# Small humanoid robot that plays a toy xylophone

**Who it is for**
- Families and school coding clubs who want a robot that makes real music on a table and can be taught new tunes without writing code.

**What it must do**
- Play an eight-note major scale with two mallets, at 1.5 notes a second or faster.
- Stand unaided. Between tunes it dances, lifting each foot in turn, and may hold a one-leg pose for a few seconds.
- Learn a tune from a user who moves its slack limbs by hand.
- Carry 50 g in each hand.
- Cut power to all limbs at one press, without losing what it was taught.
- Run for 1 hour at an average of 15 W on a 7.4 V rechargeable pack.

**Size and mass**
- Robot with arms hanging, without mallets: at most 450 mm high, 220 mm wide and 140 mm deep; at most 2 kg.
- Whole set: at most 4.5 kg. At rest it takes at most 400 by 350 mm of table, leads apart.
- The standing robot does not fall when its base is tilted by 10°.

**Where it is used**
- Dry rooms, 10 to 35 °C.

**What it must fit**
- Our 9.6 V, 4 A adapter with a 5.5 by 2.1 mm barrel plug. The robot plays while it charges.
- A standard micro USB lead for loading music.

**Volume and cost**
- 50,000 sets a year.
- Aim: 120 US dollars factory cost for the whole set.
- Processes and suppliers are open.

## Design

**What playing and dancing ask**

At the mass limit, with both hands loaded, one foot carries 2.1 kg × 9.81 = 20.6 N. I roughly double that, to 40 N, for a step. The arms need speed and the legs need torque.

**Design decisions**

1. **Sixteen joints.** Each arm has shoulder pitch, shoulder roll and elbow. Each leg has hip roll, hip pitch, knee, ankle pitch and ankle roll.
   - A fixed elbow would save two drives. At the 84° bend that suits seven bars, however, the left mallet meets the last bar about 110 mm in front of the shoulders, and that bar's rear peg stands at 104. Opening the elbow to 58° moves the strike to 125, clear of the peg.
   - Hip yaw would let the robot turn, which nobody asks for, and costs two more drives.

2. **A short, narrow body.** Thigh and shin are 60 and 61 mm between axes, and the robot stands 396 high. Links of 90 would take it to about 455, over the limit. The shoulder pitch servos lie inside the torso. Outside it, their 36 mm cases would widen the robot from 194 to about 266.

3. **One servo for every joint.** The arms could use a smaller one, but that means a second set of moulds. One type gives 800,000 a year, which serves the cost aim.
   - A brushed motor of 6 mN m at stall drives four spur stages, 305:1. At 65% efficiency that gives 0.006 × 305 × 0.65 = 1.19 N m peak. I rate it at a third, 0.40 N m. No-load speed is 15,000 × 6 / 305 = 295°/s.
   - Three stages would need 6.7:1 each. An 11-tooth pinion then wants a 74-tooth wheel, 29.6 mm across at module 0.4, in a case 22 wide.
   - The last mesh carries 1.19 N m / 8.2 mm = 145 N. On 3.5 mm of face, with a form factor of 0.3, that is about 350 MPa, so the gears after the motor pinion are hardened steel.
   - Hobbing and grinding would mesh tighter. Metal injection moulding is cheaper at this volume, so I accept 0.2 modules of backlash. The potentiometer sits on the output shaft and reads the true angle.
   - The output runs in 6 × 10 and 4 × 8 mm ball bearings. An acetal idler on the opposite cover carries the fork's second leg, except at shoulder pitch.

4. **Need against drive** (0.40 N m rated, 1.19 peak; link masses are estimates)

   | Axis | Need |
   |---|---|
   | Shoulder pitch and roll | 0.16 kg at 80 mm plus 50 g at 130 mm: 0.19 N m |
   | Elbow | 0.12 kg, the 50 g included, at 70 mm: 0.08 N m |
   | Hip roll, one leg | 20.6 N × 29 mm: 0.60 N m; in a step, 40 N × 29 mm: 1.16, and more as the lifted leg swings outward |
   | Hip pitch, worst step | about 0.9 N m, to be tested |
   | Knee of the lifted leg | under 0.2 N m |
   | Ankle roll | capped by the pad's edge: 20.6 N × 36 mm = 0.74 N m |
   | Ankle pitch | capped by the toe: 17.2 N at the estimated mass, hands loaded, × 58.5 mm = 1.0 N m; 1.2 at the mass limit |

   One-leg poses exceed the rating, so they last seconds only. The servos' fallback to rated torque at stall must wait that long.

5. **A sheet frame under thin shells.** Brackets are 1.5 mm 5052 aluminium. If the horn's leg alone takes a stall, it twists a cross bracket's web with 3 × 1,190 / (20 × 1.5²) = 79 MPa, against about 110 at shear yield. Sheet of 1.2 would reach 124. Glass-filled nylon of equal stiffness would be about 3.4 thick. That pushes the shin covers from 27 to 29 mm from the leg's middle, where the two legs meet.

6. **The pack on the back.** The chest leaves 40 − 1.8 − 19.5 = 18.7 mm in front of the torso plate, and the pack is 20 thick. It therefore lies in a backpack behind a screwed cover. Toe to backpack is 123.

7. **Power and leads.** Four daisy chains replace sixteen separate runs from the main board. Each lead has supply, ground and one data wire. A leg draws 5 × 0.45 = 2.25 A through 3 A contacts.
   - Leads cross the joints in loops between clips, so that no plug is pulled.
   - The charger is the adapter's only path, and the servos never see 9.6 V. Its 3.2 A gives 30.7 W: enough for 15 W of playing and 12.6 W of charging.
   - The stop button drops the servo supply and leaves the logic on. A label on the battery cover, just below the button, says to hold the backpack first.
   - The USB opening has an 11.2 × 9 pocket for the plug's overmould.
   - Dry rooms need no seals, so slots in the backpack's top let warm air out.

8. **An instrument within reach.** Eight maple bars, 30 wide, lie at a pitch of 38.7 with their tops 180 above the table. Grooves underneath tune them, so they can shorten evenly from 207 to 112.5. A recess in the 350 × 190 stand keeps the xylophone in place.

**How each family is made**

- Servo cases: moulded PA6-GF30, with draft and ribs formed by slides.
- Gears: metal injection moulded 42CrMo4. Compound gears are reamed and hardened; the output gear's journals are ground. The motor pinion stays soft to press onto its knurled shaft.
- Horns: die-cast A380, with the spline broached into an undercut.
- Idlers: moulded acetal.
- Brackets: stamped, some with half-sheared dowels or drawn collars that lengthen the M2 threads.
- Shells, neck and soles: moulded PC-ABS. Openings lean 3 to 4° where the mould halves shut on each other, which avoids slides there. One upper arm cover serves all four places.
- Lens and ear caps: moulded diffusing PC.
- Circuit boards: FR4, reflowed.
- Pads, felt, battery tray and the stop button's printed label: die-cut.
- Bars, rails and mallet shafts: sawn. Pegs and balls: turned. Xylophone floor: laser-cut plywood. Stand top: routed MDF.
- Bought: motors, potentiometers, bearings, pins, screws, pack, loudspeaker, switches, sockets, standoffs and cabinet legs.

**Assembly and service**

1. Build each servo: motor, lower bearing, pins, gears, upper bearing and top cover, then potentiometer, board and bottom cover. Slip on the horn, whose master tooth allows one position, and fit the idler, except at shoulder pitch.
2. Screw shoulder and hip servos between the torso plates. Add main board and neck.
3. Build each leg from the foot up, close its covers and hang it on the torso.
4. Close chest and back, fit the pack, then close the head.
5. Build each arm from the elbow inward, hang it on and close its upper arm covers.
6. Build the stand and xylophone, and set the robot behind them.

The pack comes out after one screw. Limb covers come off from outside.

**Check against the brief**

- Scale: eight bars, calculated for 784 to 1,568 Hz; pitch to be tested. The red bar's felts lie 158 apart, its still points about 0.552 × 207 = 114, which dulls it; the rails and the bars' holes must move in at that end, still clear of the mallets. Locating the robot is missed: nothing sets its place against the stand, and 3 mm too far back the left mallet meets the last bar's rear peg. A fixed board before the toes won't do, as a foot strikes it when its hip swings forward. Before release the stand needs stops that set both feet for playing and clear them for dancing, and a test must show that the robot finds them again after a dance. The model doesn't yet have these stops.
- Tempo: planned at 0.5 s a note, 2 a second. The stroke averages 160°/s; to be tested under load.
- Standing and dancing: to be tested; hip roll, ankle pitch and hip pitch have the least margin. A 40 N step takes hip roll to 1.16 N m and more, against 1.19: it must land softer or swing the free leg less. At 40 N an ankle holds only while the load stays within 1,190 / 40 = 30 mm of its axis.
- Teaching by hand: there are no brakes; the effort is to be tested.
- 50 g a hand: met, 0.19 N m against 0.40.
- Stop: met. One press cuts the supply of all four limb chains; the controller keeps its power and what it was taught. The robot goes limp and may fall, so the label below the button and the manual tell the user to hold the robot by its backpack while pressing.
- One hour: not shown. A new pack gives 16.3 Wh / 15 W = 65 minutes, before cold and cut-off take their share. At 80% capacity it falls to 52, a miss: that needs at least 15 / (7.4 × 0.8) = 2.53 Ah and a larger bay, or the buyer's word that the hour is for a new pack, still to be asked.
- Size: met, 396 × 194 × 123 mm of 450 × 220 × 140.
- Mass: met by estimate, robot 1.65 kg of 2 and set 3.95 kg of 4.5.
- Table space: met, 350 × 304 mm at rest, of 400 × 350.
- Tilt of 10°: to be tested. With the mass centre an estimated 200 high, it needs 35 mm to the pad's edge; the heel gives 46.5 from the ankle.
- Room temperature: board heating while playing and charging is to be tested.
- Adapter and USB: met. The socket is 5.5 × 2.1; playing and charging take 27.6 W, plus 1.5 lost, of 30.7; the USB pocket clears a 10.6 × 8.5 overmould.
- Cost: not costed; quotes, the servos' first, must be set against the 120 dollars before release. The single servo, brushed motors, moulded gears, stamped brackets and repeated covers serve it.

**Weak spots still open**

- Shoulder, elbow and knee leads flex on radii of about 4 to 6 mm, where 7 is usual. They need a life test, and wider loops if they fail it.
- Mounting screws hold on 3.5 mm of thread and, in the bottom covers, end 0.7 short of the servo board; longer ones would damage it. The present screws' hold at stall must be worked out; if it falls short, the mounts need more screws.

design.py (build123d, millimetres) builds the pieces and their assembly, and ends with product, the parts list, where each made piece names the folder of its shop programs. Its other words: bodies: what moves as one, the first standing still; joins: how the copies of a body hold; joints: a tree, each at 0 in the pose drawn; couples: gears, screws, belts and cables; order: each copy with the way it comes from, and how far; show: about six seconds of the product at work; yearly: how many are made in a year; spec: the ratings, loads, sizes and flows of such a product; drives: what moves each axis; tools: tool points with their payload; balances: it walks, flies, swims or balances; harnesses: wires and cables with their ends, holds and runs, cut to length. Part 1 of 3:

FILE: design.py
import math
from bisect import bisect
from collections import defaultdict
from functools import cache
from itertools import accumulate
from types import SimpleNamespace

from build123d import *


# ---- Skeleton. The robot faces -y; its left is +x.
SIDES = {"left": 1, "right": -1}
SHOULDER_Z, SHOULDER_X, SHOULDER_HORN_X = 295, 77.5, 55
HIP_Z, HIP_X = 219, 29
LINK = 60  # upper arm and thigh, axis to axis
SHIN = 61
CROSS = 40  # between the two axes of a hip or an ankle
ANKLE_Z = HIP_Z - 2 * CROSS - LINK - SHIN
GRIP = 70  # elbow to mallet
POSE = {"left": (38.5, 11, 85), "right": (20.5, 10, 83)}  # shoulder pitch above forward, roll outward, elbow inward
RANGES = {"shoulder pitch": (-135, 45), "shoulder roll": (0, 170), "elbow": (-90, 90), "hip roll": (-10, 80),
          "hip pitch": (-45, 90), "knee": (0, 120), "ankle pitch": (-60, 60), "ankle roll": (-25, 25)}
MID_TRAVEL = {"shoulder pitch": -45, "shoulder roll": 90, "knee": 90}  # a joint's angle with its servo at mid travel, where it is not 0

# ---- Small screws
M2, CLEAR, PILOT = 2, 2.3, 1.6  # tapped, clearance and thread-forming holes
HEAD_D, HEAD_H, RECESS_D = 4, 0.8, 4.6
BOSS_D, TAP_COLLAR = 4.4, 1  # a moulded boss; the height of the collar that lengthens a thread in sheet
CONE_D = 3.8  # countersunk heads; their cones centre and clock the forks, which slide on sideways
KEEPER_D = 7  # the wide head that keeps an idler on its boss
LEAD_IN = 0.3

# ---- Servo. Its output is the z axis, the horn on top; the tail points to +x.
NOSE, TAIL, CASE_W, CASE_R, CASE_WALL = 11, 30, 22, 3, 1.2
CASE_FILLET = CASE_WALL / 2  # inside corners
FACE = 18  # middle to each cover's outside
FORK = 22  # middle to the outer faces of horn and idler
DRAFT = 0.6
LOWER_SEAM, UPPER_SEAM = -13, 3.5
DECK = (2.3, 4.3)
CASE_SCREWS = [(x, y) for x in (CASE_R - NOSE, TAIL - CASE_R) for y in (CASE_R - CASE_W / 2, CASE_W / 2 - CASE_R)]
CASE_SCREW_SEAT = 1 - FACE
MOUNTS = [(15, -7.6), (15, 7.6), (25, 0)]  # in both covers
DOWELS, DOWEL_D, DOWEL_H, DOWEL_PLAY = [(20.5, -7), (20.5, 7)], 3, 0.75, 0.05  # half-sheared from each plate, into holes in both covers
RIB_PITCH, RIB_W, RIB_H, RIB_END = 4.6, 2, 0.7, 10
SOCKET_X, SOCKET_W, SOCKET_H = 4.3, 10.6, 4.8  # windows for JST EH 3 plugs
CLIP_BORE, CLIP_WALL, CLIP_MOUTH = 2.7, 0.9, 1.1  # a clip on each side grips a lead; its wires go in one by one
CLIPS, CLIP_TOP = [(SOCKET_X, k * ((CASE_W + CLIP_BORE) / 2 + 0.1)) for k in (1, -1)], 1.5 * RIB_PITCH + RIB_W / 2
LAMP_X, LAMP_H = -2.8, 1.6  # a notch beside each window lets the lamp's light out
SERVO_BOARD = (-8.5, 27.5, 19, 0.8)  # from x, to x, width, thickness
BOARD_NOTCH, BOARD_LEDGE = 3.6, 1.2  # its corners clear the posts, and the case clamps it beside them
TAG_D, TAG_HOLE = 0.8, 1.1  # leads of motor and potentiometer
HORN_D, HORN_T, HORN_WEB, HORN_HUB = 19, 3.6, 1, 8
CENTRE_SCREW, CENTRE_RECESS = (3, 5, 6), 6.4  # thread, length and head; it lies under the horn's face, so that a fork slides over it
HORN_HOLES, SHOULDER_HOLES = ([(7 * math.cos(math.radians(a + turn)), 7 * math.sin(math.radians(a + turn))) for a in (45, 135, 225, 315)] for turn in (0, MID_TRAVEL["shoulder pitch"]))
SPLINE = (25, 5.9, 5.4)  # the 25-tooth servo spline: teeth, outside and root diameter
SPLINE_PLAY, SPLINE_END = 0.04, 5.2  # the shaft's undersize, a slip fit, and its end face, on which the centre screw clamps the horn
UNDERCUT = (6.3, 0.6)  # diameter and width of the groove that the horn's broach runs out into
IDLER_BOSS, IDLER_PLAY, IDLER_FLATS = 5.6, 0.2, 17
KEEPER_SEAT = FORK - HEAD_H - 0.1  # under the heads of the idler's keeper and of the horn's centre screw

# ---- Gear train, 305 : 1
STAGES = [(0.25, 9, 51), (0.25, 13, 47), (0.3, 10, 40), (0.4, 11, 41)]  # module, pinion, wheel; motor first
SHIFT = 0.4  # in modules; the pinions take it and the wheels give it
BACKLASH, DEDENDUM = 0.2, 1.3  # in modules, for teeth left as moulded and hardened, in moulded seats; the backlash comes off the wheels
CENTRES = [m * (a + b) / 2 for m, a, b in STAGES]
RATIO = math.prod(b / a for _, a, b in STAGES)
MID_PIN = (CENTRES[3], 0)
SIDE_PIN_ANGLE, MOTOR_ANGLE = 22, -13
SIDE_PIN, MOTOR_AT = [(CENTRES[3] + a * math.cos(math.radians(t)), a * math.sin(math.radians(t))) for a, t in ((CENTRES[1], SIDE_PIN_ANGLE), (CENTRES[0], MOTOR_ANGLE))]
PINION_Z = [(3.5, 5.7), (5.7, 8.1), (11.7, 14.3), (8.2, 12.3)]
WHEEL_Z = [(4.6, 5.7), (6.3, 7.6), (12.3, 14.3), (8.2, 11.7)]  # with all end play taken up, 0.3 stays between gears that overlap
THRUST_HUB = (3.2, 0.4)  # diameter and height of the first pinion's end, which carries the third gear and clears the output wheel
END_PLAY, PIN_PRESS, RING_PRESS = 0.1, 0.015, 0.03  # pins and rings are also shut in at both ends
PINS = {"Main gear pin": (MID_PIN, 2, 1.2, 16), "Side gear pin": (SIDE_PIN, 1.5, 2.9, 14)}  # place, diameter, z of the floor that it is pressed to, length
BORE_PLAY, BORE_LEAD_IN = 0.03, 0.15
MAIN_BORE, SIDE_BORE = (d + BORE_PLAY for _, d, _, _ in PINS.values())
UPPER_BEARING, LOWER_BEARING = (6, 10, 2.5, 14.7), (4, 8, 2, DECK[0])  # MR106 and MR84: bore, outside, width, z
LUG_R, LUG_ANGLE, HALF_TRAVEL = (4.4, 7.2), 10, 102  # the stop lug's radii and half angle; the output's turn to each stop
STOP_BACK = [(3.9, 9.5), (8, 9.5), (8, 6.7), (5.2, 4.7), (3.2, 3.2)]  # a stop's corners behind its face, clear of the first gear
MOTOR_D, MOTOR_FLATS, MOTOR_L, MOTOR_BOSS, MOTOR_SHAFT = 15.5, 12, 15, 4, 1
MOTOR_KNURL = 1.08  # the straight knurl on the shaft's end, drawn smooth over its crests
MOTOR_TAGS = [(MOTOR_AT[0] + k * 3.5, MOTOR_AT[1] - k * 3.5) for k in (1, -1)]
MOTOR_RPM, MOTOR_STALL, EFFICIENCY = 15000, 0.006, 0.65
POT_W, POT_H, POT_TOP, POT_BLADE = 10, 4, 1.1, (2, 1)
BLADE_FIT = (-0.2, 0.03)  # the acetal blade over its slot's sizes: free at its edges and tight between its flats, so that it goes in by hand, greased, and has no play
POT_LEGS = [(-4.3, y) for y in (-2.5, 0, 2.5)]

# ---- Brackets, of 5052 sheet
SHEET, BEND_R, LEG_CORNER = 1.5, 1.5, 3
FORK_R, FORK_W = 10, 20
FORK_EYE = 6.2  # over the horn's centre screw
CROSS_REACH = (CROSS - SHEET) / 2  # axis to the web's inside
SHOULDER_REACH = SHOULDER_X - SHOULDER_HORN_X - SHEET
PLATE_START, PLATE_W = 11, 22  # plates on a servo cover start clear of the horn
JOGGLE_X, JOGGLE_ANGLE = 37.5, 40
SHIN_HOLES, SHIN_DOWELS = (points + [(SHIN - x, y) for x, y in points] for points in (MOUNTS, DOWELS))
COVER_SCREWS, SHIN_SCREWS = ([(x, -6), (x, 6)] for x in (32, SHIN / 2))
MOUNT_END, MOUNT_LEG = 32, 14  # shoulder mount
MOUNT_TAPS = [(15.5, 8), (27.5, 8)]  # along the servo, and up from its bottom cover
MOUNT_DOWELS, MOUNT_DOWEL_HOLE = [(21.5, 8)], DOWEL_D + 0.1  # for the torso plates' dowels
CHEST_SCREWS = [(k * x, z) for x, z in ((41.5, 275.5), (26, 252)) for k in (-1, 1)]
BACK_SCREWS = [*CHEST_SCREWS[:2], *((x, 255) for x, _ in CHEST_SCREWS[:2])]
BOARD_POSTS = [(-16, 253), (16, 253), (-8.5, 287), (8.5, 287)]
TORSO_PLATE = [(41, 230), (41, 243), (46, 251), (46, 284), (12, 284)]  # half its outline
NECK_Z, NECK_FLANGE, NECK_SCREW_Y = 307.5, 14, 10
PAD_T, SOLE_T, SOLE_RECESS = 1, 2.2, 1
FOOT_BRACKET_END = 29.5
FOOT_PILOT = (20, 0, 4)  # x, y and diameter of the hole that guides the strip through the die
FOOT_TAPS = [(x, y) for x in (15.5, 25) for y in (-10, 10)]

# ---- Shells. Rows are (place along the body, half width, depth, fullness); outlines are halves unless they are lopsided.
WALL, LIMB_WALL, SHELL_DRAFT = 1.8, 1.6, 1.5
SHUT_OFF, SMALL_SHUT_OFF = 4, 3  # the lean of an opening's edges, along which cavity and core shut on each other: on torso and feet; on head and limbs
GATE_FLAT = 0.1  # a leaning edge is cut back square by this much where it is gated
GATE_POCKET = (5, 0.6)  # width and depth of the pocket that takes the vestige of a neighbour's gate in a seam
ROOT_R = 1  # inside corners between walls
WELL_D, WELL_FLOOR = 7.4, 1.7  # bosses that sink a screw's head
CHEST = [(205, 41, 30, 4), (218, 44, 34, 4), (232, 47, 37, 3.8), (246, 51, 39, 3.3), (264, 54, 40, 3), (280, 54, 40, 3), (292, 54, 38, 3), (302, 54, 34.5, 3.2), (312, 54, 29, 3.4)]
BACK = [(*row[:2], depth, n) for row, (depth, n) in zip(CHEST, [(32, 4.5), (34, 4.5), (34, 4.3), (34, 4), (34, 3.8), (32, 3.8), (29.5, 4), (26.5, 4.2), (22.5, 4.5)])]
SHOULDER_EDGE = 6
CHEST_HEM = [(0, 207.5), (10, 209), (20, 214.5), (35, 224.5), (47, 230.5), (60, 234.5)]
BACK_HEM = [(0, 209), (15, 209.5), (28, 212), (36, 220), (40, 228.5), (47, 233.5), (60, 238.5)]
HEM_DEPTH = 30  # the hems have these outlines this far from the seam
COLLAR, NECKLINE = (27, 26), (305, 33)  # half the neck opening, across and forward; its lowest point on the chest, high and forward
COLLAR_BEAD = (3.5, 0.5)  # width and height of the raised edge round the neckline
LEAD_Z, LEAD_Y, LEAD_SLOT, LEAD_THROAT, LEAD_FLARE = 273, 15, 4, 51.5, 2.2  # the arm leads leave by a slot in each side of the chest
HEAD = [(320, 26, 30, 2.1), (334, 30, 33, 2.1), (347, 33, 35, 2.2), (356, 33, 36, 2.2), (393, 33, 36, 2.2)]
CROWN = 33  # depth of the dome
CREST = [(357, 36, 39, 2.3), (360, 36, 39, 2.3), (396, 38, 39, 2.3)]
CREST_FRONT = [(1, 366), (11, 373), (14.5, 382), (17, 387.5), (22, 393), (22, 402)]
CREST_REAR = [(10, 366), (12, 382), (22, 393), (22, 402)]
CREST_FLANK = (26, 24)  # half width at the seam, and slope, of the planes that bevel the crest's sides
BROW, BROW_W, BROW_DEPTH = [(-16, 364), (0, 362.5), (16, 364)], 1.6, 0.7
EYE = [(8, 349), (13, 345), (20, 344), (25, 347), (27, 357), (17, 354)]
CHEEK = [(11, 310), (13.5, 330), (40, 335), (40, 310)]
THROAT = [(17, -0.4), (15, 26), (10, 28.6), (4, 30.5)]  # the opening under the chin, across and forward
EYE_ROOT, CHEEK_ROOT = 0.45, 0.9  # how much larger these leaning openings begin inside the head
EAR_Z, EAR_D, EAR_X, EAR_TOP = 356, 31, 35, 37.5
EAR_HOLE, EAR_GROOVE, EAR_GAP = 16, WALL + 0.3, 0.65
NECK_SCREWS, CROWN_SCREWS = [(-14, 338), (14, 338)], [(0, 380)]
NECK, NECK_BLEND = [(21, NECK_Z), (25.5, 317), (27, 334)], 12  # radius, height; the round between its two slopes
NECK_RING = (24.6, 312)  # radius and height of the step under the chin
NECK_RIBS, NECK_RIB_W = (-16, 16), 2  # at the throat, under the step: degrees from the front
NECK_LUG, NECK_FLOOR, NECK_HOLE = 3, 2.3, 9
HEAD_SEATS = [(NECK_SCREWS, NECK_LUG / 2), (CROWN_SCREWS, 0)]
LENS_Z, LENS_T, LENS_PLATE = 12.6, 1.4, [(22, 342), (27.5, 346), (28.6, 359)]
LENS_TAB = 4  # ties each lower sleeve to the lens
EYE_SCREWS = [(0, 345.5), (0, 355.5)]
NECK_BOSS, CROWN_BOSS, EYE_BOSS = 21.5, 23, 26  # where the face's short bosses begin; sleeves on rear shell and lens reach them
FACE_BOSS_D, FACE_PILOT, BOSS_FLOOR = 3.8, 1.75, 0.75 * WALL  # thin tubes, cored into the wall, so that the face does not sink
SLEEVE_D, SLEEVE_SOCKET = 6, (4, 1)  # a sleeve's end takes its boss in a socket of that diameter and depth
PCB_T = 1.6
EYE_BOARD = (-24, 24, 342, 359)

COVER_H, COVER_EDGE = 27, 7.5  # limb covers: height over the seam, and of the rounded edge
ARM_RIM = [(-21, 0), (-15, 15), (0, 21), (13, 18), (27, 16), (42, 14.5), (58, 15), (70, 11), (75, 0)]
ARM_TOP = [(-13, 0), (-9, 9), (0, 13), (12, 9), (27, 5), (42, 8.5), (58, 9), (66, 6), (69, 0)]
ARM_WAIST_X, ARM_WAIST = 28.5, [(0, -3.8), (7, -2.9), (14, -0.9), (21, 0.5)]  # the cover's top dips between shoulder cap and elbow
THIGH_RIM = [(-17, 0), (-12, 12), (0, 17), (15, 18), (32, 20), (48, 18), (61, 16), (72, 11), (76, 0), (72, -11), (61, -16), (48, -15), (32, -15), (15, -16), (0, -17), (-12, -12)]  # +y is forward
THIGH_TOP = [(-11, 0), (-8, 8), (0, 11), (15, 9), (32, 8), (48, 9), (60, 10), (67, 7), (70, 0), (67, -7), (60, -10), (48, -8), (32, -5), (15, -8), (0, -11), (-8, -8)]
SHIN_RIM = [(-12, 0), (-6, 14), (8, 19), (22, 19), (36, 18), (50, 18), (62, 17), (73, 12), (78, 0), (73, -12), (62, -17), (50, -17), (36, -19), (22, -19), (8, -18), (-6, -14)]
SHIN_TOP = [(-4, 0), (0, 7), (9, 10), (22, 9), (36, 6), (50, 9), (61, 11), (69, 8), (72, 0), (69, -8), (61, -11), (50, -9), (36, -7), (22, -9), (9, -10), (0, -7)]
FORK_GAP = FORK_W / 2 + 1.2  # side walls start this far past an axis
COVER_SEAT = FACE + SHEET + TAP_COLLAR
FORK_ROOF = FORK + SHEET + 0.3
KNEE_CLEAR = 17.5  # the shin cover keeps this far from the folded thigh's middle
KNEE_LAND = (34, -12)  # the thigh cover's rear wall ends square from here outward, clear of the folded shin
ARM_GATE, THIGH_GATES, SHIN_GATES = 20, {"A": 27, "B": 19}, {"A": 43, "B": 36.5}  # where the seam of each cover's wall on -y is gated
FOREARM = [(16, 14.5, 20, 6), (32, 14.5, 20, 6), (48, 14, 19, 4.2), (62, 13.5, 18, 3.2), (70, 13, 17.5, 2.8), (86, 13, 17, 2.7)]
FOREARM_START = FOREARM[0][0] + 2 * GATE_FLAT
HAND_DOME, WRIST_X, WRIST_GAP, WRIST_DEPTH = 12, 64, 1.8, 2.5
FOREARM_SEAT = FACE + SHEET  # under the screw that holds each half to the servo
FOREARM_SCREW = (48, 0)
MALLET_SEAT = (6.2, 3)  # bore, and its floor below the seam
FOOT_MIDDLE, FOOT_H = 6.5, 21  # outward of the ankle; the shell's height
FOOT_RIM = [(-48, 0), (-46, 17), (-35, 28), (-12, 31), (14, 31), (38, 29), (55, 18), (60, 0)]  # heel to toe
FOOT_TOP = [(-36, 0), (-35, 13), (-29, 23), (-12, 27), (12, 27), (27, 22), (32, 12), (33, 0)]
FOOT_SCREWS = [(x, y) for x in (-34, 36) for y in (-13, 13)]
FOOT_GATE = (28, 27.5)  # where the shell's seam is gated: along the foot, and from there outward

# ---- Backpack, seen from behind
PACK_H, PACK_EDGE = 60.5, 7
PACK_RIM = [(218, 0), (218, 16), (220, 31), (233, 36), (251, 36), (269, 36), (287, 36), (300, 31), (302, 16), (302, 0)]
PACK_TOP = [(222, 0), (222, 16), (223, 29), (233, 32), (251, 32), (269, 32), (287, 32), (297, 28), (298, 16), (298, 0)]
BATTERY = (53, 40, 20)  # two 104050 cells, wrapped
BAY_Z, BAY_PLAY, LID_T = 247, 0.5, 1.8
LID_RISE = 2.8  # the cover is a shallow pan, as high as the switch guard
BATTERY_PAD, PAD_SQUEEZE = (40, 26, 6), 0.25  # soft open-cell foam under the cover; a pack that has swollen by a tenth squeezes it to 42%
BAY_FLOOR = PACK_H + LID_RISE - LID_T - BATTERY_PAD[2] * (1 - PAD_SQUEEZE) - BATTERY[2]
TRAY_T, TRAY_R, TRAY_PLAY = 1.5, 1.5, 0.3  # a plate under the pack's whole face, which comes out with it
BAY_LEDGE = BAY_FLOOR - TRAY_T
BAY_WINDOW = (-22, 22, 230, 264)  # under the plate: room for a fingertip on each side of the pack's plug
PACK_LEAD, LEAD_NOTCH = (-25.2, 238), (3.6, 12)  # the lead leaves the pack's protection board, beyond the cells' end
LID_SCREWS = [(0, 272)]
LID_TABS, LID_TAB = (-16, 16), (8, 1.2)  # places; width and thickness
STOP_LABEL, LABEL_T, LABEL_SINK = (-22, 22, 250, 264), 0.25, 0.3  # on the cover, just below the stop button; its recess keeps it from rubbing
SPEAKER_AT, SPEAKER_D, SPEAKER_H, SPEAKER_Y = (-15, 284), 28, 5, PACK_H - 3.5
SWITCH_BOARD, SWITCH_Y = (2, 31, 277, 296), PACK_H - 7.6
SWITCH_SCREWS = [(5.2, 292), (27.8, 281)]
POWER_SWITCH, STOP_BUTTON, SWITCH_TRAVEL, BUTTON_TRAVEL = (18, 291.5), (12, 282.5), 2, 0.25
SWITCH_GUARD, GUARD_H, GUARD_T = (2.5, 26, 274, 297.5), 2.8, 1.5  # a rim that stands over both switches when the robot lies on its back
MAIN_BOARD, STANDOFF = (-27, 27, 248, 299), 8
MAIN_Y = FACE + SHEET + STANDOFF
JACK_X, JACK_Y, USB_X = -19, MAIN_Y + PCB_T + 6.5, 21.5  # 5.5 x 2.1 barrel socket and micro USB socket
USB_POCKET, USB_SEAT = (11.2, 9), MAIN_BOARD[3] + 1.8  # for the Micro-B plug's overmould, 10.6 x 8.5 at most, and where it may stop
JACK_TAGS, JACK_TAG_HOLE = [(JACK_X, MAIN_BOARD[3] - back) for back in (13.7, 7.7)], 2.4
ARM_SOCKET_Z, LEG_SOCKET_Z = 277, 265
PACK_SOCKET_H = 5  # MR30, lying at the board's lower edge
VENTS, VENT_W, VENT_Y = [3.6 * k for k in range(-3, 4)], 1.8, (31, 45)  # slots over the main board let out the air that comes in at the hips

# ---- Electrics
VOLTS, SERVO_AMPS = 7.4, 0.45  # a servo's current at its rated torque, with its board and lamps
LIMB_AMPS, SYSTEM_AMPS, ADAPTER_AMPS, MAIN_FUSE = 3, 0.7, 3.2, 12
PACK_NETS = ("VPACK", "GND", "NTC")  # by pin
BUS, EYE_NETS, SWITCH_NETS = ("GND", "VSERVO", "DATA"), ("VSYS", "EYE_RED", "EYE_BLUE"), ("POWER", "RUN", "GND")  # by pin

# ---- Props
MALLET_L, MALLET_D, BALL_D, BALL_SEAT = 132, 6, 23, 13  # from the hand's middle to the ball's
STAND, STAND_Y, STAND_Z = (350, 190, 34), -145, 147
STAND_LEGS = [(x, y) for x in (-125, 125) for y in (-50, 50)]
LEG_D, LEG_FOOT_D, LEG_FOOT_H, LEG_FLANGE = 50, 58, 5, (76, 2)
LEG_SCREWS = [(33 * math.cos(math.radians(a)), 33 * math.sin(math.radians(a))) for a in (90, 210, 330)]
XYLO_X, XYLO_Y = 5.5, -137.5
BAR_COLOURS = {"Red": "#a81c1c", "Orange": "#e2541a", "Yellow": "#ecd01c", "Lime": "#7cbe2a", "Green": "#2a8a32", "Turquoise": "#38b2b2", "Violet": "#6c60b0", "Purple": "#6a44a0"}
BAR_W, BAR_T, BAR_EDGE, BAR_PITCH, BAR_LONGEST, BAR_STEP, BAR_HOLE = 30, 9, 1.5, 38.7, 207, 13.5, 7
TUNING_W, TUNING_DEPTHS = 40, (1.8, 1.9, 2.05, 2.65, 2.9, 3.2, 3.5, 4.15)  # grooves underneath tune maple bars to G major, 784 to 1568 Hz
PEG_SPAN, PEG_STEP = 158, 13  # on the longest bar, and less on each next one
PEG_HEAD, PEG_D, PEG_RISE, PEG_DEPTH = 14, 5, 8, 10  # rise: the head's middle over the bar
RAIL, FELT = (324, 15, 21), (12, 3)
RAIL_ANGLE = math.degrees(math.atan(PEG_STEP / 2 / BAR_PITCH))
RAIL_Y = (PEG_SPAN - 3.5 * PEG_STEP) / 2
RAIL_PEGS = [((k - 3.5) * math.hypot(BAR_PITCH, PEG_STEP / 2), 0) for k in range(len(BAR_COLOURS))]
RAIL_EDGE = 1
PEG_SEAT, RAIL_PILOT, MALLET_PILOT, STAND_PILOT = (5.1, 10.5), (2.1, 16.5), (1.5, 10), (2.1, 19)  # diameter and depth
FELT_END, FELT_HOLE = 149, 5.4
RAIL_SCREWS = [(-118, 0), (0, 0), (118, 0)]
FLOOR_T, FLOOR_L = 4, 300  # the plywood that ties the rails


# ======== Features that many pieces share ========

def posts(points, d, z0, z1, draft=0.0, mode=Mode.ADD, on=Plane.XY):
    """Round posts or holes, d across at z0, that narrow by the draft toward z1."""
    far = d / 2 - abs(z1 - z0) * math.tan(math.radians(draft))
    feet = [Plane(on.from_local_coords((x, y, z0)), on.x_dir * 3 - on.y_dir * 4, on.z_dir * (z1 - z0)) for x, y in points]
    add([Solid.make_cone(d / 2, far, abs(z1 - z0), foot) if draft else Solid.make_cylinder(d / 2, abs(z1 - z0), foot) for foot in feet], mode=mode)


def slab(x0, x1, y0, y1, z0, z1, radius=0.0, draft=0.0, mode=Mode.ADD, on=Plane.XY):
    """A block or pocket with upright corners of that radius, which narrows by the draft from z0 toward z1."""
    with BuildSketch(on.offset(z0)) as plan:
        with Locations(((x0 + x1) / 2, (y0 + y1) / 2)):
            RectangleRounded(x1 - x0, y1 - y0, radius) if radius else Rectangle(x1 - x0, y1 - y0)
    raised(plan.sketch, z1 - z0, draft, mode)


def raised(sketch, height, draft=0.0, mode=Mode.ADD):
    """Extrudes a sketch up or down, with draft."""
    faces = [face if height > 0 else -face for face in sketch.faces()]
    extrude(faces, abs(height), taper=draft, mode=mode)


def turned(profile, mode=Mode.ADD):
    """Revolves a profile of (radius, z) corners about z."""
    with BuildSketch(Plane.XZ) as half:
        Polygon(*profile, align=None)
    revolve(half.sketch, Axis.Z, mode=mode)


def lead_ins(points, d, z, way, size=LEAD_IN, on=Plane.XY):
    """Chamfers the mouths, at z, of holes that run up (way 1) or down (-1)."""
    posts(points, d + 2 * size, z, z + way * (size + 0.1), 45, Mode.SUBTRACT, on)


def polar(radius, degrees):
    return radius * math.cos(math.radians(degrees)), radius * math.sin(math.radians(degrees))


CENTRE = [(0, 0)]


# ======== Servo ========

def teeth(module, count, shift, thinned, z0, z1):
    """An involute spur gear of 20 degrees, with a tooth on +x."""
    pressure = math.radians(20)
    pitch = module * count / 2
    base, root, tip = pitch * math.cos(pressure), pitch + module * (shift - DEDENDUM), pitch + module * (shift + 1)

    def half_tooth(r):
        roll = math.acos(min(base / r, 1))
        return math.degrees((math.pi / 2 + 2 * shift * math.tan(pressure) - thinned) / count + math.tan(pressure) - pressure - math.tan(roll) + roll)

    foot = max(base, root)
    with BuildLine() as tooth:
        for way in (-1, 1):
            ThreePointArc(*(polar(r, way * half_tooth(r)) for r in (foot, (foot + tip) / 2, tip)))
            if root < base:
                Line(polar(root, way * half_tooth(base)), polar(base, way * half_tooth(base)))
        Line(polar(tip, -half_tooth(tip)), polar(tip, half_tooth(tip)))
        Line(polar(root, half_tooth(foot)), polar(root, 360 / count - half_tooth(foot)))
    outline = Wire([edge.rotate(Axis.Z, k * 360 / count) for k in range(count) for edge in tooth.edges()])
    extrude(Pos(0, 0, z0) * Face(outline), z1 - z0, dir=(0, 0, 1))


def pinion(stage):
    teeth(STAGES[stage][0], STAGES[stage][1], SHIFT, 0, *PINION_Z[stage])


def wheel(stage):
    teeth(STAGES[stage][0], STAGES[stage][2], -SHIFT, BACKLASH, *WHEEL_Z[stage])


def spline_outline(play=0.0):
    """The gap on -x is left full: with this master tooth the horn goes on in one position only."""
    count, outside, root = SPLINE
    return [polar(((root if k % 2 else outside) - play) / 2, k * 180 / count) for k in range(2 * count) if k != count]


def gear_bore(stage, d, finished):
    """A compound gear's bore is moulded small, between its two lead-ins, and reamed; it is too small to grind."""
    ends = (*WHEEL_Z[stage], *PINION_Z[stage + 1])
    low, high, r, mouth = min(ends), max(ends), d / 2 if finished else d / 2 - 0.15, d / 2 + BORE_LEAD_IN
    turned([(0, low), (mouth, low), (r, low + mouth - r), (r, high - mouth + r), (mouth, high), (0, high)], Mode.SUBTRACT)


def make_motor_pinion():
    """It is pressed on until the anvil meets the shaft's end."""
    with BuildPart() as gear:
        pinion(0)
        posts(CENTRE, MOTOR_SHAFT, *PINION_Z[0], mode=Mode.SUBTRACT)
        lead_ins(CENTRE, MOTOR_SHAFT, PINION_Z[0][0], 1, BORE_LEAD_IN)
    return gear.part


def make_first_gear(finished=True):
    (hub_d, hub_h), end = THRUST_HUB, PINION_Z[1][1]
    with BuildPart() as gear:
        wheel(0)
        pinion(1)
        turned([(hub_d / 2, end - hub_h), (hub_d, end - hub_h), (hub_d, end), (hub_d / 2, end)], Mode.SUBTRACT)
        gear_bore(0, MAIN_BORE, finished)
    return gear.part


def make_second_gear(finished=True):
    with BuildPart() as gear:
        wheel(1)
        posts(CENTRE, 4.3, WHEEL_Z[1][1], PINION_Z[2][0], 1)
        pinion(2)
        gear_bore(1, SIDE_BORE, finished)
    return gear.part


def make_third_gear(finished=True):
    with BuildPart() as gear:
        wheel(2)
        pinion(3)
        gear_bore(2, MAIN_BORE, finished)
    return gear.part


SHAFT_TOP, SHAFT_FOOT, SHAFT_THREAD = KEEPER_SEAT - HORN_WEB, POT_TOP + 0.5, 6
JOURNAL_TOP = UPPER_BEARING[3] + UPPER_BEARING[2]
SPLINE_FOOT, SPLINE_TOP = JOURNAL_TOP + 0.2, SHAFT_TOP - UNDERCUT[1]
HORN_FOOT, HORN_CORE = SPLINE_FOOT + 0.1, SPLINE[2] - 0.2  # the hub's end, and the mouth of its bore as cast


def make_output_gear(finished=True):
    stock = 0 if finished else 0.1  # for grinding the journals
    (half_w, half_t), tip, foot = (size / 2 for size in POT_BLADE), SPLINE_END / 2, LOWER_BEARING[0] / 2
    with BuildPart() as spline:
        prism(spline_outline(SPLINE_PLAY), SPLINE_FOOT, SHAFT_TOP)
        turned([(0, SPLINE_FOOT), (tip + 0.6, SPLINE_FOOT), (tip + 0.6, SHAFT_TOP - 1), (tip, SHAFT_TOP), (0, SHAFT_TOP)], Mode.INTERSECT)
    with BuildPart() as gear:
        wheel(3)
        posts(CENTRE, LOWER_BEARING[0] + 1, WHEEL_Z[3][0], DECK[1], 1)
        turned([(0, SHAFT_FOOT), (foot - LEAD_IN, SHAFT_FOOT), (foot + stock / 2, SHAFT_FOOT + LEAD_IN + stock / 2), (foot + stock / 2, DECK[1]), (0, DECK[1])])
        posts(CENTRE, UPPER_BEARING[0] + 1, WHEEL_Z[3][1], UPPER_BEARING[3] - END_PLAY, 1)
        posts(CENTRE, UPPER_BEARING[0] + stock, UPPER_BEARING[3] - END_PLAY, JOURNAL_TOP)
        posts(CENTRE, UPPER_BEARING[0], JOURNAL_TOP, SPLINE_FOOT, 6)  # leads the bearing from the spline onto its journal
        add(spline.part)
        prism([polar(r, 180 + way * LUG_ANGLE) for way in (1, -1) for r in LUG_R[::way]], WHEEL_Z[3][0], DECK[1] + 0.5, DRAFT)  # stop lug
        slab(-half_w, half_w, -half_t, half_t, SHAFT_FOOT, SHAFT_FOOT + 2.8, mode=Mode.SUBTRACT)
        slab(-half_w - LEAD_IN, half_w + LEAD_IN, -half_t - LEAD_IN, half_t + LEAD_IN, SHAFT_FOOT, SHAFT_FOOT + 2 * LEAD_IN, draft=30, mode=Mode.SUBTRACT)
        if finished:
            posts(CENTRE, 3, SHAFT_TOP, SHAFT_TOP - SHAFT_THREAD, mode=Mode.SUBTRACT)
        posts(CENTRE, 2.5, SHAFT_TOP, SHAFT_TOP - 11, DRAFT, Mode.SUBTRACT)  # cored on under the thread
    return gear.part


def case_ribs(levels):
    """Ribs round the nose, with a channel for the lead on each side."""
    for level in levels:
        z = level * RIB_PITCH
        with BuildSketch(Plane.XY.offset(z - RIB_W / 2)) as ribs:
            with Locations(((TAIL - NOSE) / 2, 0)):
                RectangleRounded(NOSE + TAIL + 2 * RIB_H, CASE_W + 2 * RIB_H, CASE_R + RIB_H)
            with Locations((RIB_END if z > LOWER_SEAM + SOCKET_H else LAMP_X - 0.1, 0)):
                Rectangle(2 * TAIL, 2 * CASE_W, align=(Align.MIN, Align.CENTER), mode=Mode.SUBTRACT)
            with Locations((SOCKET_X, 0)):
                Rectangle(CLIP_BORE + CLIP_WALL, 2 * CASE_W, mode=Mode.SUBTRACT)
        extrude(ribs.sketch, RIB_W)


def case_outside(z0, z1):
    slab(-NOSE, TAIL, -CASE_W / 2, CASE_W / 2, z0, z1, CASE_R, DRAFT)


def case_inside(z, inset=0.0, post=2.1, corner=0.0):
    """The plan of the room inside the case, between its four corner posts."""
    with BuildSketch(Plane.XY.offset(z)) as plan:
        with Locations(((TAIL - NOSE) / 2, 0)):
            Rectangle(NOSE + TAIL - 2 * (CASE_WALL + inset), CASE_W - 2 * (CASE_WALL + inset))
        with Locations(*((x + math.copysign(CASE_R, x), y + math.copysign(CASE_R, y)) for x, y in CASE_SCREWS)):
            RectangleRounded(2 * (CASE_R + post + inset), 2 * (CASE_R + post + inset), post + inset, mode=Mode.SUBTRACT)
        if corner:
            fillet([vertex for axis in (Axis.X, Axis.Y) for end in (0, -1) for vertex in plan.vertices().group_by(axis)[end]], corner)
    return plan.sketch


def case_hollow(mouth, floor, post=2.1):
    """The room in a part of the case, from its mouth to its floor, with the inside corners rounded."""
    taper, corner = abs(floor - mouth) * math.tan(math.radians(DRAFT)), CASE_FILLET + 0.1
    plans = [case_inside(mouth, 0, post, corner + taper), case_inside(floor, taper, post, corner)]
    with BuildPart() as room:
        loft(plans, ruled=True)
        fillet(room.edges().filter_by_position(Axis.Z, floor - 0.01, floor + 0.01), CASE_FILLET)
    return room.part


def motor_plan(z, play=0.0):
    """The flat-sided can, with one flat toward the main gear pin."""
    with BuildSketch(Plane((*MOTOR_AT, z), (*polar(1, MOTOR_ANGLE), 0))) as plan:
        Circle((MOTOR_D + play) / 2)
        Rectangle(MOTOR_FLATS + play, 2 * MOTOR_D, mode=Mode.INTERSECT)
    return plan.sketch


def board_ledges(z0, z1):
    """Four ledges beside the corner posts, from the board's face at z0 to z1."""
    x0, x1, width, _ = SERVO_BOARD
    for end, way in ((x0 + BOARD_NOTCH, 1), (x1 - BOARD_NOTCH, -1)):
        for k in (1, -1):
            slab(*sorted((end - 1.5 * way, end + BOARD_LEDGE * way)), *sorted((k * (width / 2 - 1), k * (CASE_W / 2 - 0.8))), z0, z1, draft=-DRAFT)


def dowel_holes(way):
    """Blind holes in the outside of the top cover (way 1) or the bottom cover (-1), with a pad behind each."""
    for x, y in DOWELS:
        slab(x - 5, x + 5, *sorted((y - math.copysign(2.4, y), math.copysign(CASE_W / 2 - 0.8, y))), way * (FACE - CASE_WALL), way * (FACE - CASE_WALL - 0.7))
    posts(DOWELS, DOWEL_D + DOWEL_PLAY, way * FACE, way * (FACE - DOWEL_H - 0.2), mode=Mode.SUBTRACT)
    lead_ins(DOWELS, DOWEL_D, way * FACE, -way)


def make_servo_case():
    """The middle case: motor and potentiometer hang under its deck, and the gears stand on it."""
    seat = DECK[0] - 2
    with BuildPart() as case:
        case_outside(LOWER_SEAM, UPPER_SEAM)
        case_ribs((-2.5, -1.5, -0.5, 0.5))
        raised(case_inside(UPPER_SEAM, 0.05), DECK[1] - UPPER_SEAM, 5)  # spigot for the top cover
        add(case_hollow(LOWER_SEAM, DECK[0]), mode=Mode.SUBTRACT)
        slab(MOTOR_AT[0] - MOTOR_D / 2 - 1.2, MOTOR_AT[0] + MOTOR_D / 2 + 1.2, 0.6 - CASE_W / 2, MOTOR_AT[1] + MOTOR_D / 2 + 1.2, seat, DECK[0], 1)
        posts([MID_PIN], BOSS_D + 0.4, DECK[0], seat, 1)
        raised(motor_plan(seat, 0.1), DECK[0] - seat, mode=Mode.SUBTRACT)  # the flats clock the motor and take its torque
        raised(motor_plan(seat, 0.4), 0.5, 20, Mode.SUBTRACT)
        board_ledges(LOWER_SEAM, DECK[0])
        posts([MOTOR_AT], MOTOR_BOSS + 0.05, *DECK, mode=Mode.SUBTRACT)
        posts(CENTRE, LOWER_BEARING[1] + 2.6, DECK[0], POT_TOP, 2)
        posts(CENTRE, LOWER_BEARING[1] - RING_PRESS, *DECK, mode=Mode.SUBTRACT)
        lead_ins(CENTRE, LOWER_BEARING[1], DECK[1], -1)
        posts(CENTRE, LOWER_BEARING[1] - 1.2, POT_TOP, DECK[0], mode=Mode.SUBTRACT)
        for way in (-1, 1):  # cheeks that clock the potentiometer
            slab(-3, 3, *sorted((way * (POT_W / 2 + 0.05), way * (POT_W / 2 + 1.25))), POT_TOP - 1.5, DECK[0])
        posts([MID_PIN], 4.2, DECK[1], WHEEL_Z[0][0] - END_PLAY)  # thrust faces of the first and second gears
        with BuildSketch(Plane(origin=(*SIDE_PIN, DECK[1]), x_dir=(*polar(1, SIDE_PIN_ANGLE), 0))):
            Circle(2)
            Rectangle(3, 5, align=(Align.MAX, Align.CENTER), mode=Mode.SUBTRACT)
        extrude(amount=WHEEL_Z[1][0] - END_PLAY - DECK[1])
        for way in (-1, 1):  # stops that bear the stalled motor
            prism([(x, way * y) for x, y in (polar(LUG_R[0], 180 - HALF_TRAVEL - LUG_ANGLE), *STOP_BACK)], DECK[1], WHEEL_Z[3][0] - 0.4, DRAFT)
        for (at, d, floor, _), (gear, _) in zip(PINS.values(), WHEEL_Z):
            posts([at], d - PIN_PRESS, floor, FACE, mode=Mode.SUBTRACT)
            lead_ins([at], d, gear - END_PLAY, -1)
        posts(CASE_SCREWS, 2.1, DECK[1], LOWER_SEAM, -0.55, Mode.SUBTRACT)
        slab(SOCKET_X - SOCKET_W / 2, SOCKET_X + SOCKET_W / 2, -CASE_W, CASE_W, LOWER_SEAM, LOWER_SEAM + SOCKET_H, draft=1, mode=Mode.SUBTRACT)
        slab(LAMP_X, SOCKET_X, -CASE_W, CASE_W, LOWER_SEAM, LOWER_SEAM + LAMP_H, mode=Mode.SUBTRACT)
    return case.part


def make_servo_top():
    roof, (_, seat_d, seat_h, seat_z) = FACE - CASE_WALL, UPPER_BEARING
    thrust = WHEEL_Z[2][1] + END_PLAY
    with BuildPart() as top:
        case_outside(UPPER_SEAM, FACE)
        fillet(top.edges().group_by(Axis.Z)[-1], 0.8)
        case_ribs((1.5, 2.5))
        clip_w, clip_out = CLIP_BORE / 2 + CLIP_WALL, CASE_W / 2 + CLIP_BORE + CLIP_WALL
        slab(SOCKET_X - clip_w, SOCKET_X + clip_w, -clip_out, clip_out, UPPER_SEAM, CLIP_TOP, 1.5)
        posts(CLIPS, CLIP_BORE, UPPER_SEAM, CLIP_TOP, DRAFT, Mode.SUBTRACT)
        for x, y in CLIPS:
            slab(x - CLIP_MOUTH / 2, x + CLIP_MOUTH / 2, *sorted((y, 2 * y)), UPPER_SEAM, CLIP_TOP, mode=Mode.SUBTRACT)
        raised(case_inside(UPPER_SEAM), roof - UPPER_SEAM, DRAFT, Mode.SUBTRACT)
        posts(CENTRE, seat_d + 2.6, roof, seat_z, 1)
        dowel_holes(1)
        for at, d, floor, length in PINS.values():
            posts([at], 2.5 * d, roof, thrust, 1)
            posts([at], d, thrust, floor + length + END_PLAY, mode=Mode.SUBTRACT)
            lead_ins([at], d, thrust, 1)
        posts(MOUNTS, BOSS_D + 0.4, roof, FACE - 5, 1)
        posts(CENTRE, seat_d - RING_PRESS, seat_z, seat_z + seat_h, mode=Mode.SUBTRACT)
        lead_ins(CENTRE, seat_d, seat_z, 1)
        posts(CENTRE, seat_d - 1.2, seat_z, FACE, mode=Mode.SUBTRACT)
        posts(MOUNTS, PILOT, FACE, FACE - 5, mode=Mode.SUBTRACT)
        posts(CASE_SCREWS, PILOT + 0.05, UPPER_SEAM, UPPER_SEAM + 8, DRAFT, Mode.SUBTRACT)
    return top.part


def make_servo_bottom():
    floor, board = CASE_WALL - FACE, LOWER_SEAM - SERVO_BOARD[3]
    with BuildPart() as bottom:
        case_outside(LOWER_SEAM, -FACE)
        add(case_hollow(LOWER_SEAM, floor, post=2.8), mode=Mode.SUBTRACT)
        posts(MOUNTS, BOSS_D + 0.4, floor, board, 1)
        for wall, way in ((CASE_WALL - NOSE, 1), (TAIL - CASE_WALL, -1)):  # tongues that locate the middle case
            slab(*sorted((wall - way * 0.5, wall + way * 1.1)), -4, 4, floor, LOWER_SEAM, draft=DRAFT)
            slab(*sorted((wall + way * 0.05, wall + way * 1.05)), -3.9, 3.9, LOWER_SEAM, LOWER_SEAM + 1)
        board_ledges(board, floor)
        dowel_holes(-1)
        posts(CENTRE, IDLER_BOSS, -FACE, -KEEPER_SEAT, DRAFT)
        chamfer(bottom.edges().group_by(Axis.Z)[0], LEAD_IN)
        posts(CENTRE, PILOT, -KEEPER_SEAT, floor, mode=Mode.SUBTRACT)
        posts(MOUNTS, PILOT, -FACE, board, mode=Mode.SUBTRACT)
        posts(CASE_SCREWS, 2.1, -FACE, LOWER_SEAM, mode=Mode.SUBTRACT)
        for x, y in CASE_SCREWS:  # the corners are sunk for the screws' heads
            xs, ys = (sorted((v - math.copysign(2.2, v), v + math.copysign(6, v))) for v in (x, y))
            slab(*xs, *ys, -FACE, CASE_SCREW_SEAT, 2.2, mode=Mode.SUBTRACT)
    return bottom.part


def servo_board_outline():
    x0, x1, width, _ = SERVO_BOARD
    half = [(x0, 4.9), (x0 + BOARD_NOTCH, 4.9), (x0 + BOARD_NOTCH, width / 2), (x1 - BOARD_NOTCH, width / 2), (x1 - BOARD_NOTCH, 4.9), (x1, 4.9)]
    return [(x, -y) for x, y in half] + half[::-1]


def make_servo_board():
    with BuildPart() as board:
        with BuildSketch():
            Polygon(*servo_board_outline(), align=None)
            with Locations(*MOTOR_TAGS, *POT_LEGS):
                Circle(TAG_HOLE / 2, mode=Mode.SUBTRACT)
        extrude(amount=SERVO_BOARD[3])
    return board.part


def make_horn(finished=True):
    """It slips onto the spline by hand until its web meets the shaft's end."""
    with BuildPart() as horn:
        posts(CENTRE, HORN_D, FORK - HORN_T, FORK, 2)
        chamfer(horn.edges().group_by(Axis.Z)[-1], 0.4)
        posts(CENTRE, HORN_HUB, FORK - HORN_T, HORN_FOOT)
        posts(CENTRE, HORN_CORE, HORN_FOOT, SHAFT_TOP, 2, Mode.SUBTRACT)
        posts(CENTRE, CENTRE_SCREW[0] + 0.2, SHAFT_TOP, FORK, mode=Mode.SUBTRACT)
        posts(CENTRE, CENTRE_RECESS, KEEPER_SEAT, FORK, -10, Mode.SUBTRACT)
        posts([(-HORN_D / 2, 0)], 1.8, FORK - HORN_T, FORK, -3, Mode.SUBTRACT)  # index: it points to the nose at mid travel
        if finished:
            posts(CENTRE, UNDERCUT[0], SPLINE_TOP, SHAFT_TOP, mode=Mode.SUBTRACT)
            prism(spline_outline(), HORN_FOOT, SPLINE_TOP, mode=Mode.SUBTRACT)
            lead_ins(CENTRE, SPLINE[2], HORN_FOOT, 1)
            posts(HORN_HOLES, M2, FORK - HORN_T, FORK, mode=Mode.SUBTRACT)
    return horn.part


def make_idler():
    """It floats 0.4 toward the case, which lets the servo into its fork; the flats hold it square meanwhile."""
    with BuildPart() as idler:
        posts(CENTRE, HORN_D, HORN_T - FORK, -FORK, 2)
        chamfer(idler.edges().group_by(Axis.Z)[0], 0.4)
        slab(-HORN_D, HORN_D, -IDLER_FLATS / 2, IDLER_FLATS / 2, HORN_T - FORK, -FORK, draft=2, mode=Mode.INTERSECT)
        posts(CENTRE, IDLER_BOSS + IDLER_PLAY, HORN_T - FORK, -FORK, DRAFT, Mode.SUBTRACT)
        lead_ins(CENTRE, IDLER_BOSS + IDLER_PLAY, HORN_T - FORK, -1)
        posts(CENTRE, KEEPER_D + 0.6, -FORK, IDLER_PLAY - KEEPER_SEAT, 2, Mode.SUBTRACT)
        posts(HORN_HOLES, PILOT, HORN_T - FORK, -FORK, mode=Mode.SUBTRACT)
        lead_ins(HORN_HOLES, PILOT, -FORK, 1, 0.4)
        posts([polar(5.9, a) for a in range(0, 360, 90)], 2.6, HORN_T - FORK, 1.5 - FORK, 2, Mode.SUBTRACT)  # coring
    return idler.part


# ======== Bought parts of the servo, and screws ========

LEAD_END = LOWER_SEAM - SERVO_BOARD[3] - 1


def make_motor():
    with BuildPart() as motor:
        raised(Pos(*MOTOR_AT).inverse() * motor_plan(DECK[0] - MOTOR_L), MOTOR_L)
        chamfer(motor.edges().filter_by(Axis.Z, reverse=True), LEAD_IN)
        posts(CENTRE, MOTOR_BOSS, DECK[0], DECK[0] + 1)
        posts([(x - MOTOR_AT[0], y - MOTOR_AT[1]) for x, y in MOTOR_TAGS], TAG_D, DECK[0] - MOTOR_L, LEAD_END)
        posts(CENTRE, MOTOR_SHAFT + 0.04, DECK[0] - MOTOR_L + 1, DECK[0] + 1, mode=Mode.SUBTRACT)
        posts(CENTRE, 10.4, DECK[0] - MOTOR_L + 2.5, DECK[0] - 1, mode=Mode.SUBTRACT)  # inside the magnets
    return motor.part


def make_motor_rotor():
    with BuildPart() as rotor:
        posts(CENTRE, MOTOR_SHAFT, DECK[0] - MOTOR_L + 1.1, PINION_Z[0][0])
        posts(CENTRE, MOTOR_KNURL, *PINION_Z[0])
        chamfer(rotor.edges().group_by(Axis.Z)[-1], BORE_LEAD_IN)
        posts(CENTRE, 10, DECK[0] - MOTOR_L + 5.5, DECK[0] - 1.5)  # armature
        posts(CENTRE, 3, DECK[0] - MOTOR_L + 2.6, DECK[0] - 1.1)  # commutator
    return rotor.part


def make_potentiometer():
    with BuildPart() as pot:
        slab(-POT_W / 2, POT_W / 2, -POT_W / 2, POT_W / 2, POT_TOP - POT_H, POT_TOP, 1)
        posts(POT_LEGS, TAG_D, POT_TOP - POT_H, LEAD_END)
        posts(CENTRE, 4.06, POT_TOP - POT_H + 1, POT_TOP, mode=Mode.SUBTRACT)
    return pot.part


def make_potentiometer_rotor():
    half_w, half_t = ((size + fit) / 2 for size, fit in zip(POT_BLADE, BLADE_FIT))
    with BuildPart() as rotor:
        posts(CENTRE, 4, POT_TOP - POT_H + 1.1, SHAFT_FOOT)
        slab(-half_w, half_w, -half_t, half_t, SHAFT_FOOT, SHAFT_FOOT + 2.5)
        chamfer(rotor.edges().group_by(Axis.Z)[-1], LEAD_IN)
    return rotor.part


def make_gear_pin(name):
    _, d, _, length = PINS[name]
    with BuildPart() as pin:
        turned([(0, 0), (d / 2 - BORE_LEAD_IN, 0), (d / 2, LEAD_IN), (d / 2, length - LEAD_IN), (d / 2 - BORE_LEAD_IN, length), (0, length)])
    return pin.part


def make_bearing_ring(bearing, outer):
    # The balls and their cage are left out
    bore, outside, width, _ = bearing
    middle = (bore + outside) / 2
    with BuildPart() as ring:
        posts(CENTRE, outside if outer else middle - 0.06, 0, width)
        posts(CENTRE, middle + 0.06 if outer else bore, 0, width, mode=Mode.SUBTRACT)
    return ring.part


def cross_recess(head_d, z0, z1):
    for x, y in ((0.27 * head_d, 0.06 * head_d), (0.06 * head_d, 0.27 * head_d)):
        slab(-x, x, -y, y, z0, z1, mode=Mode.SUBTRACT)


def make_screw(d, length, head_d=HEAD_D, head_h=HEAD_H):
    """A cross-recessed screw with a low head."""
    with BuildPart() as screw:
        turned([(0, -length), (d / 2, -length), (d / 2, 0), (head_d / 2, 0), (head_d / 2, head_h / 2), (0.38 * head_d, head_h), (0, head_h)])
        cross_recess(head_d, 0.3 * head_h, head_h)
    return screw.part


def make_countersunk_screw(length):
    with BuildPart() as screw:
        turned([(0, -length), (M2 / 2, -length), (M2 / 2, (M2 - CONE_D) / 2), (CONE_D / 2, 0), (0, 0)])
        cross_recess(CONE_D, -0.6, 0)
    return screw.part

# ======== Brackets ========

def countersunk(points, outside, inside, on=Plane.XY):
    """Screw holes through sheet, coined at its outside."""
    posts(points, CLEAR, outside, inside, mode=Mode.SUBTRACT, on=on)
    lead_ins(points, CLEAR, outside, math.copysign(1, inside - outside), (CONE_D - CLEAR) / 2, on)


def horn_pattern(on, outside, inside, at=(0, 0), holes=HORN_HOLES):
    posts([at], FORK_EYE, outside, inside, mode=Mode.SUBTRACT, on=on)
    countersunk([(at[0] + x, at[1] + y) for x, y in holes], outside, inside, on)


def half_shears(points, outside, inside, on=Plane.XY):
    """Dowels pushed out of the sheet's inside; each leaves a pit in its outside."""
    push = math.copysign(DOWEL_H, inside - outside)
    posts(points, DOWEL_D, inside, inside + push, on=on)
    posts(points, DOWEL_D, outside, outside + push, mode=Mode.SUBTRACT, on=on)


def tapped(points, z0, z1, on=Plane.XY):
    """Threads through sheet from z0 to z1, each with its collar drawn on past z1."""
    rim = z1 + math.copysign(TAP_COLLAR, z1 - z0)
    posts(points, M2 + SHEET, z1, rim, on=on)
    posts(points, M2, z0, rim, mode=Mode.SUBTRACT, on=on)


def channel(half, height, radius, x0, x1):
    """A U along x. Its web's inside is z = 0, and its legs stand at y = +-half inside."""
    with BuildSketch(Plane.YZ.offset(x0)) as profile:
        with Locations((0, -SHEET)):
            RectangleRounded(2 * (half + SHEET), 3 * height, radius + SHEET, align=(Align.CENTER, Align.MIN))
        RectangleRounded(2 * half, 3 * height, radius, align=(Align.CENTER, Align.MIN), mode=Mode.SUBTRACT)
        with Locations((0, height)):
            Rectangle(4 * half, 3 * height, align=(Align.CENTER, Align.MIN), mode=Mode.SUBTRACT)
    extrude(profile.sketch, x1 - x0)


def fork(reach):
    """An arched fork that spans horn and idler, with its axis along y at z = reach."""
    with BuildPart() as arch:
        channel(FORK, reach + FORK_W, FORK_R, -FORK_W, FORK_W)
        with BuildSketch(Plane.XZ):
            SlotCenterToCenter(2 * reach, FORK_W, rotation=90)
        extrude(amount=2 * FORK, both=True, mode=Mode.INTERSECT)
        for k in (1, -1):
            horn_pattern(Plane.XZ, k * (FORK + SHEET), k * FORK, (0, reach))
    return arch.part


def make_shoulder_bracket():
    with BuildPart() as bracket:
        add(fork(SHOULDER_REACH))
        horn_pattern(Plane.XY, 0, -SHEET, holes=SHOULDER_HOLES)
    return bracket.part


def make_cross_bracket():
    """One cross-shaped blank, two arms bent up and two down."""
    with BuildPart() as bracket:
        add(fork(CROSS_REACH))
        add(Pos(0, 0, -SHEET) * Rot(180, 0, 90) * fork(CROSS_REACH))
        fillet([e for e in bracket.edges().filter_by(Axis.Z) if max(abs(e.center().X), abs(e.center().Y)) < FORK_W / 2 + 0.1], 1.5)
    return bracket.part


JOGGLE_R = BEND_R + SHEET / 2
JOGGLE_SLOPE = (FORK - FACE - 2 * JOGGLE_R * (1 - math.cos(math.radians(JOGGLE_ANGLE)))) / math.sin(math.radians(JOGGLE_ANGLE))
JOGGLE_END = JOGGLE_X + 2 * JOGGLE_R * math.sin(math.radians(JOGGLE_ANGLE)) + JOGGLE_SLOPE * math.cos(math.radians(JOGGLE_ANGLE))


def make_link_plate():
    """From one servo's cover, joggled out, to the next servo's horn or idler."""
    with BuildPart() as plate:
        with BuildSketch(Plane.XZ):
            with BuildLine():
                for z, first, second in ((FACE, BEND_R + SHEET, BEND_R), (FACE + SHEET, BEND_R, BEND_R + SHEET)):
                    Line((0, z), (JOGGLE_X, z))
                    rise = JernArc((JOGGLE_X, z), (1, 0), first, JOGGLE_ANGLE)
                    slope = PolarLine(rise @ 1, JOGGLE_SLOPE, JOGGLE_ANGLE)
                    level = JernArc(slope @ 1, slope % 1, second, -JOGGLE_ANGLE)
                    Line(level @ 1, (2 * LINK, z + FORK - FACE))
                Line((0, FACE), (0, FACE + SHEET))
                Line((2 * LINK, FORK), (2 * LINK, FORK + SHEET))
            make_face()
        extrude(amount=PLATE_W, both=True)
        with BuildSketch():
            with Locations((PLATE_START, 0)):
                RectangleRounded(LINK - PLATE_START, PLATE_W, 2, align=(Align.MIN, Align.CENTER))
            SlotCenterPoint((LINK - 5, 0), (LINK, 0), PLATE_W)
        extrude(amount=2 * FORK, mode=Mode.INTERSECT)
        horn_pattern(Plane.XY, FORK + SHEET, FORK, (LINK, 0))
        half_shears(DOWELS, FACE + SHEET, FACE)
        posts(MOUNTS, CLEAR, FACE, FACE + SHEET, mode=Mode.SUBTRACT)
        tapped(COVER_SCREWS, FACE, FACE + SHEET)
    return plate.part


def make_shin_plate():
    with BuildPart() as plate:
        slab(PLATE_START, SHIN - PLATE_START, -PLATE_W / 2, PLATE_W / 2, FACE, FACE + SHEET, 2)
        posts(SHIN_HOLES, CLEAR, FACE, FACE + SHEET, mode=Mode.SUBTRACT)
        half_shears(SHIN_DOWELS, FACE + SHEET, FACE)
        tapped(SHIN_SCREWS, FACE, FACE + SHEET)
    return plate.part


def make_shoulder_mount():
    """Carries a shoulder servo by its bottom cover between the torso plates."""
    with BuildPart() as mount:
        channel(FACE - SHEET, MOUNT_LEG, BEND_R, PLATE_START, MOUNT_END)
        fillet(mount.edges().filter_by(Axis.Y).group_by(Axis.Z)[-1], LEG_CORNER)
        posts(MOUNTS, CLEAR, -SHEET, 0, mode=Mode.SUBTRACT)
        half_shears(DOWELS, -SHEET, 0)
        posts(MOUNT_DOWELS, MOUNT_DOWEL_HOLE, -FORK, FORK, mode=Mode.SUBTRACT, on=Plane.XZ)
        for k in (1, -1):
            tapped(MOUNT_TAPS, k * FACE, k * (FACE - SHEET), Plane.XZ)
    return mount.part


FOOT_AXIS = ANKLE_Z - PAD_T - SOLE_T - SHEET  # above the foot bracket's web
LOW_MOUNTS = [(x, y) for x, y in MOUNTS if y <= 0]
FOOT_MOUNTS, FOOT_LEG = [(x, FOOT_AXIS + y) for x, y in LOW_MOUNTS], FOOT_AXIS + 5


def make_foot_bracket():
    with BuildPart() as bracket:
        channel(FACE, FOOT_LEG, BEND_R, PLATE_START, FOOT_BRACKET_END)
        fillet(bracket.edges().filter_by(Axis.Y).group_by(Axis.Z)[-1], LEG_CORNER)
        for k in (1, -1):
            countersunk(FOOT_MOUNTS, k * (FACE + SHEET), k * FACE, Plane.XZ)
        tapped(FOOT_TAPS, -SHEET, 0)
        posts([FOOT_PILOT[:2]], FOOT_PILOT[2], -SHEET, 0, mode=Mode.SUBTRACT)
    return bracket.part


HIP_SCREWS, HIP_DOWELS = ([(k * (HIP_X + y), HIP_Z + x) for k in (-1, 1) for x, y in points] for points in (MOUNTS, DOWELS))
MOUNT_SCREWS, SHOULDER_DOWELS = ([(k * (SHOULDER_HORN_X - FORK - FACE + up), SHOULDER_Z - along) for k in (-1, 1) for along, up in points] for points in (MOUNT_TAPS, MOUNT_DOWELS))
TORSO_TAPS = CHEST_SCREWS + BACK_SCREWS[2:] + BOARD_POSTS
TORSO_WINDOW = (0, 270, 16)  # x, z, diameter: a cable way


def make_torso_plate():
    """The rear plate as it stands; turned about z it is the front plate. Its top flange carries the neck."""
    tongue = TORSO_PLATE[-1][0]
    with BuildPart() as plate:
        with BuildSketch(Plane.YZ):
            with Locations((FACE + SHEET, NECK_Z)):
                RectangleRounded(50, 100, BEND_R + SHEET, align=Align.MAX)
            with Locations((FACE, NECK_Z - SHEET)):
                RectangleRounded(60, 110, BEND_R, align=Align.MAX, mode=Mode.SUBTRACT)
            with Locations((FACE + SHEET - NECK_FLANGE, NECK_Z)):
                Rectangle(60, 10, align=Align.MAX, mode=Mode.SUBTRACT)
        extrude(amount=SHOULDER_HORN_X, both=True)
        with BuildSketch(Plane.XZ) as outline:
            half = [*TORSO_PLATE, (tongue, NECK_Z + 5)]
            Polygon(*half, *((-x, z) for x, z in half[::-1]), align=None)
            fillet(outline.vertices(), 2)
        extrude(amount=-FORK, mode=Mode.INTERSECT)
        fillet(plate.edges().filter_by(Axis.Z).group_by(Axis.Y)[0], 2)
        posts(HIP_SCREWS + MOUNT_SCREWS, CLEAR, 0, -FORK, mode=Mode.SUBTRACT, on=Plane.XZ)
        half_shears(HIP_DOWELS + SHOULDER_DOWELS, -FACE - SHEET, -FACE, Plane.XZ)
        tapped(TORSO_TAPS, -FACE - SHEET, -FACE, Plane.XZ)
        posts([TORSO_WINDOW[:2]], TORSO_WINDOW[2], 0, -FORK, mode=Mode.SUBTRACT, on=Plane.XZ)
        tapped([(0, NECK_SCREW_Y)], NECK_Z, NECK_Z - SHEET)
    return plate.part


# ======== Sculpted bodies. Each stands on its seam, z = 0, and is drawn from its mould along +z. ========

UPRIGHT = Plane((0, 0, 0), (0, 1, 0), (0, 0, 1))  # rows that run up the robot
FAR = 70


def arch(x, half, high, n, low, slope, rake):
    """The section at x. n: 2 an ellipse, 3 full, 6 nearly square. Its sides lean in by slope, its plane back by rake."""
    high -= low
    lean = min(slope * high, 0.6 * half)
    turns = [k * math.pi / 200 for k in range(201)]
    rise = [math.sin(t) ** (2 / n) if 0 < k < 200 else 0 for k, t in enumerate(turns)]
    fine = [complex((half - lean * r) * math.copysign(abs(math.cos(t)) ** (2 / n), math.cos(t)), low + high * r) for t, r in zip(turns, rise)]
    run = [0, *accumulate(abs(b - a) for a, b in zip(fine, fine[1:]))]
    spots = [(bisect(run, s := run[-1] * k / 14) - 1, s) for k in range(1, 14)]
    flat = [fine[0], *(fine[i] + (fine[i + 1] - fine[i]) * (s - run[i]) / (run[i + 1] - run[i]) for i, s in spots), fine[-1]]
    points = [Vector(x - rake * p.imag, p.real, p.imag) for p in flat]
    ways = [Vector(-rake * k * high, -lean, k * high).normalized() * (run[-1] / 14) for k in (1, -1)]
    return Wire([Edge.make_spline(points, ways, parameters=list(range(15)), scale=False)])
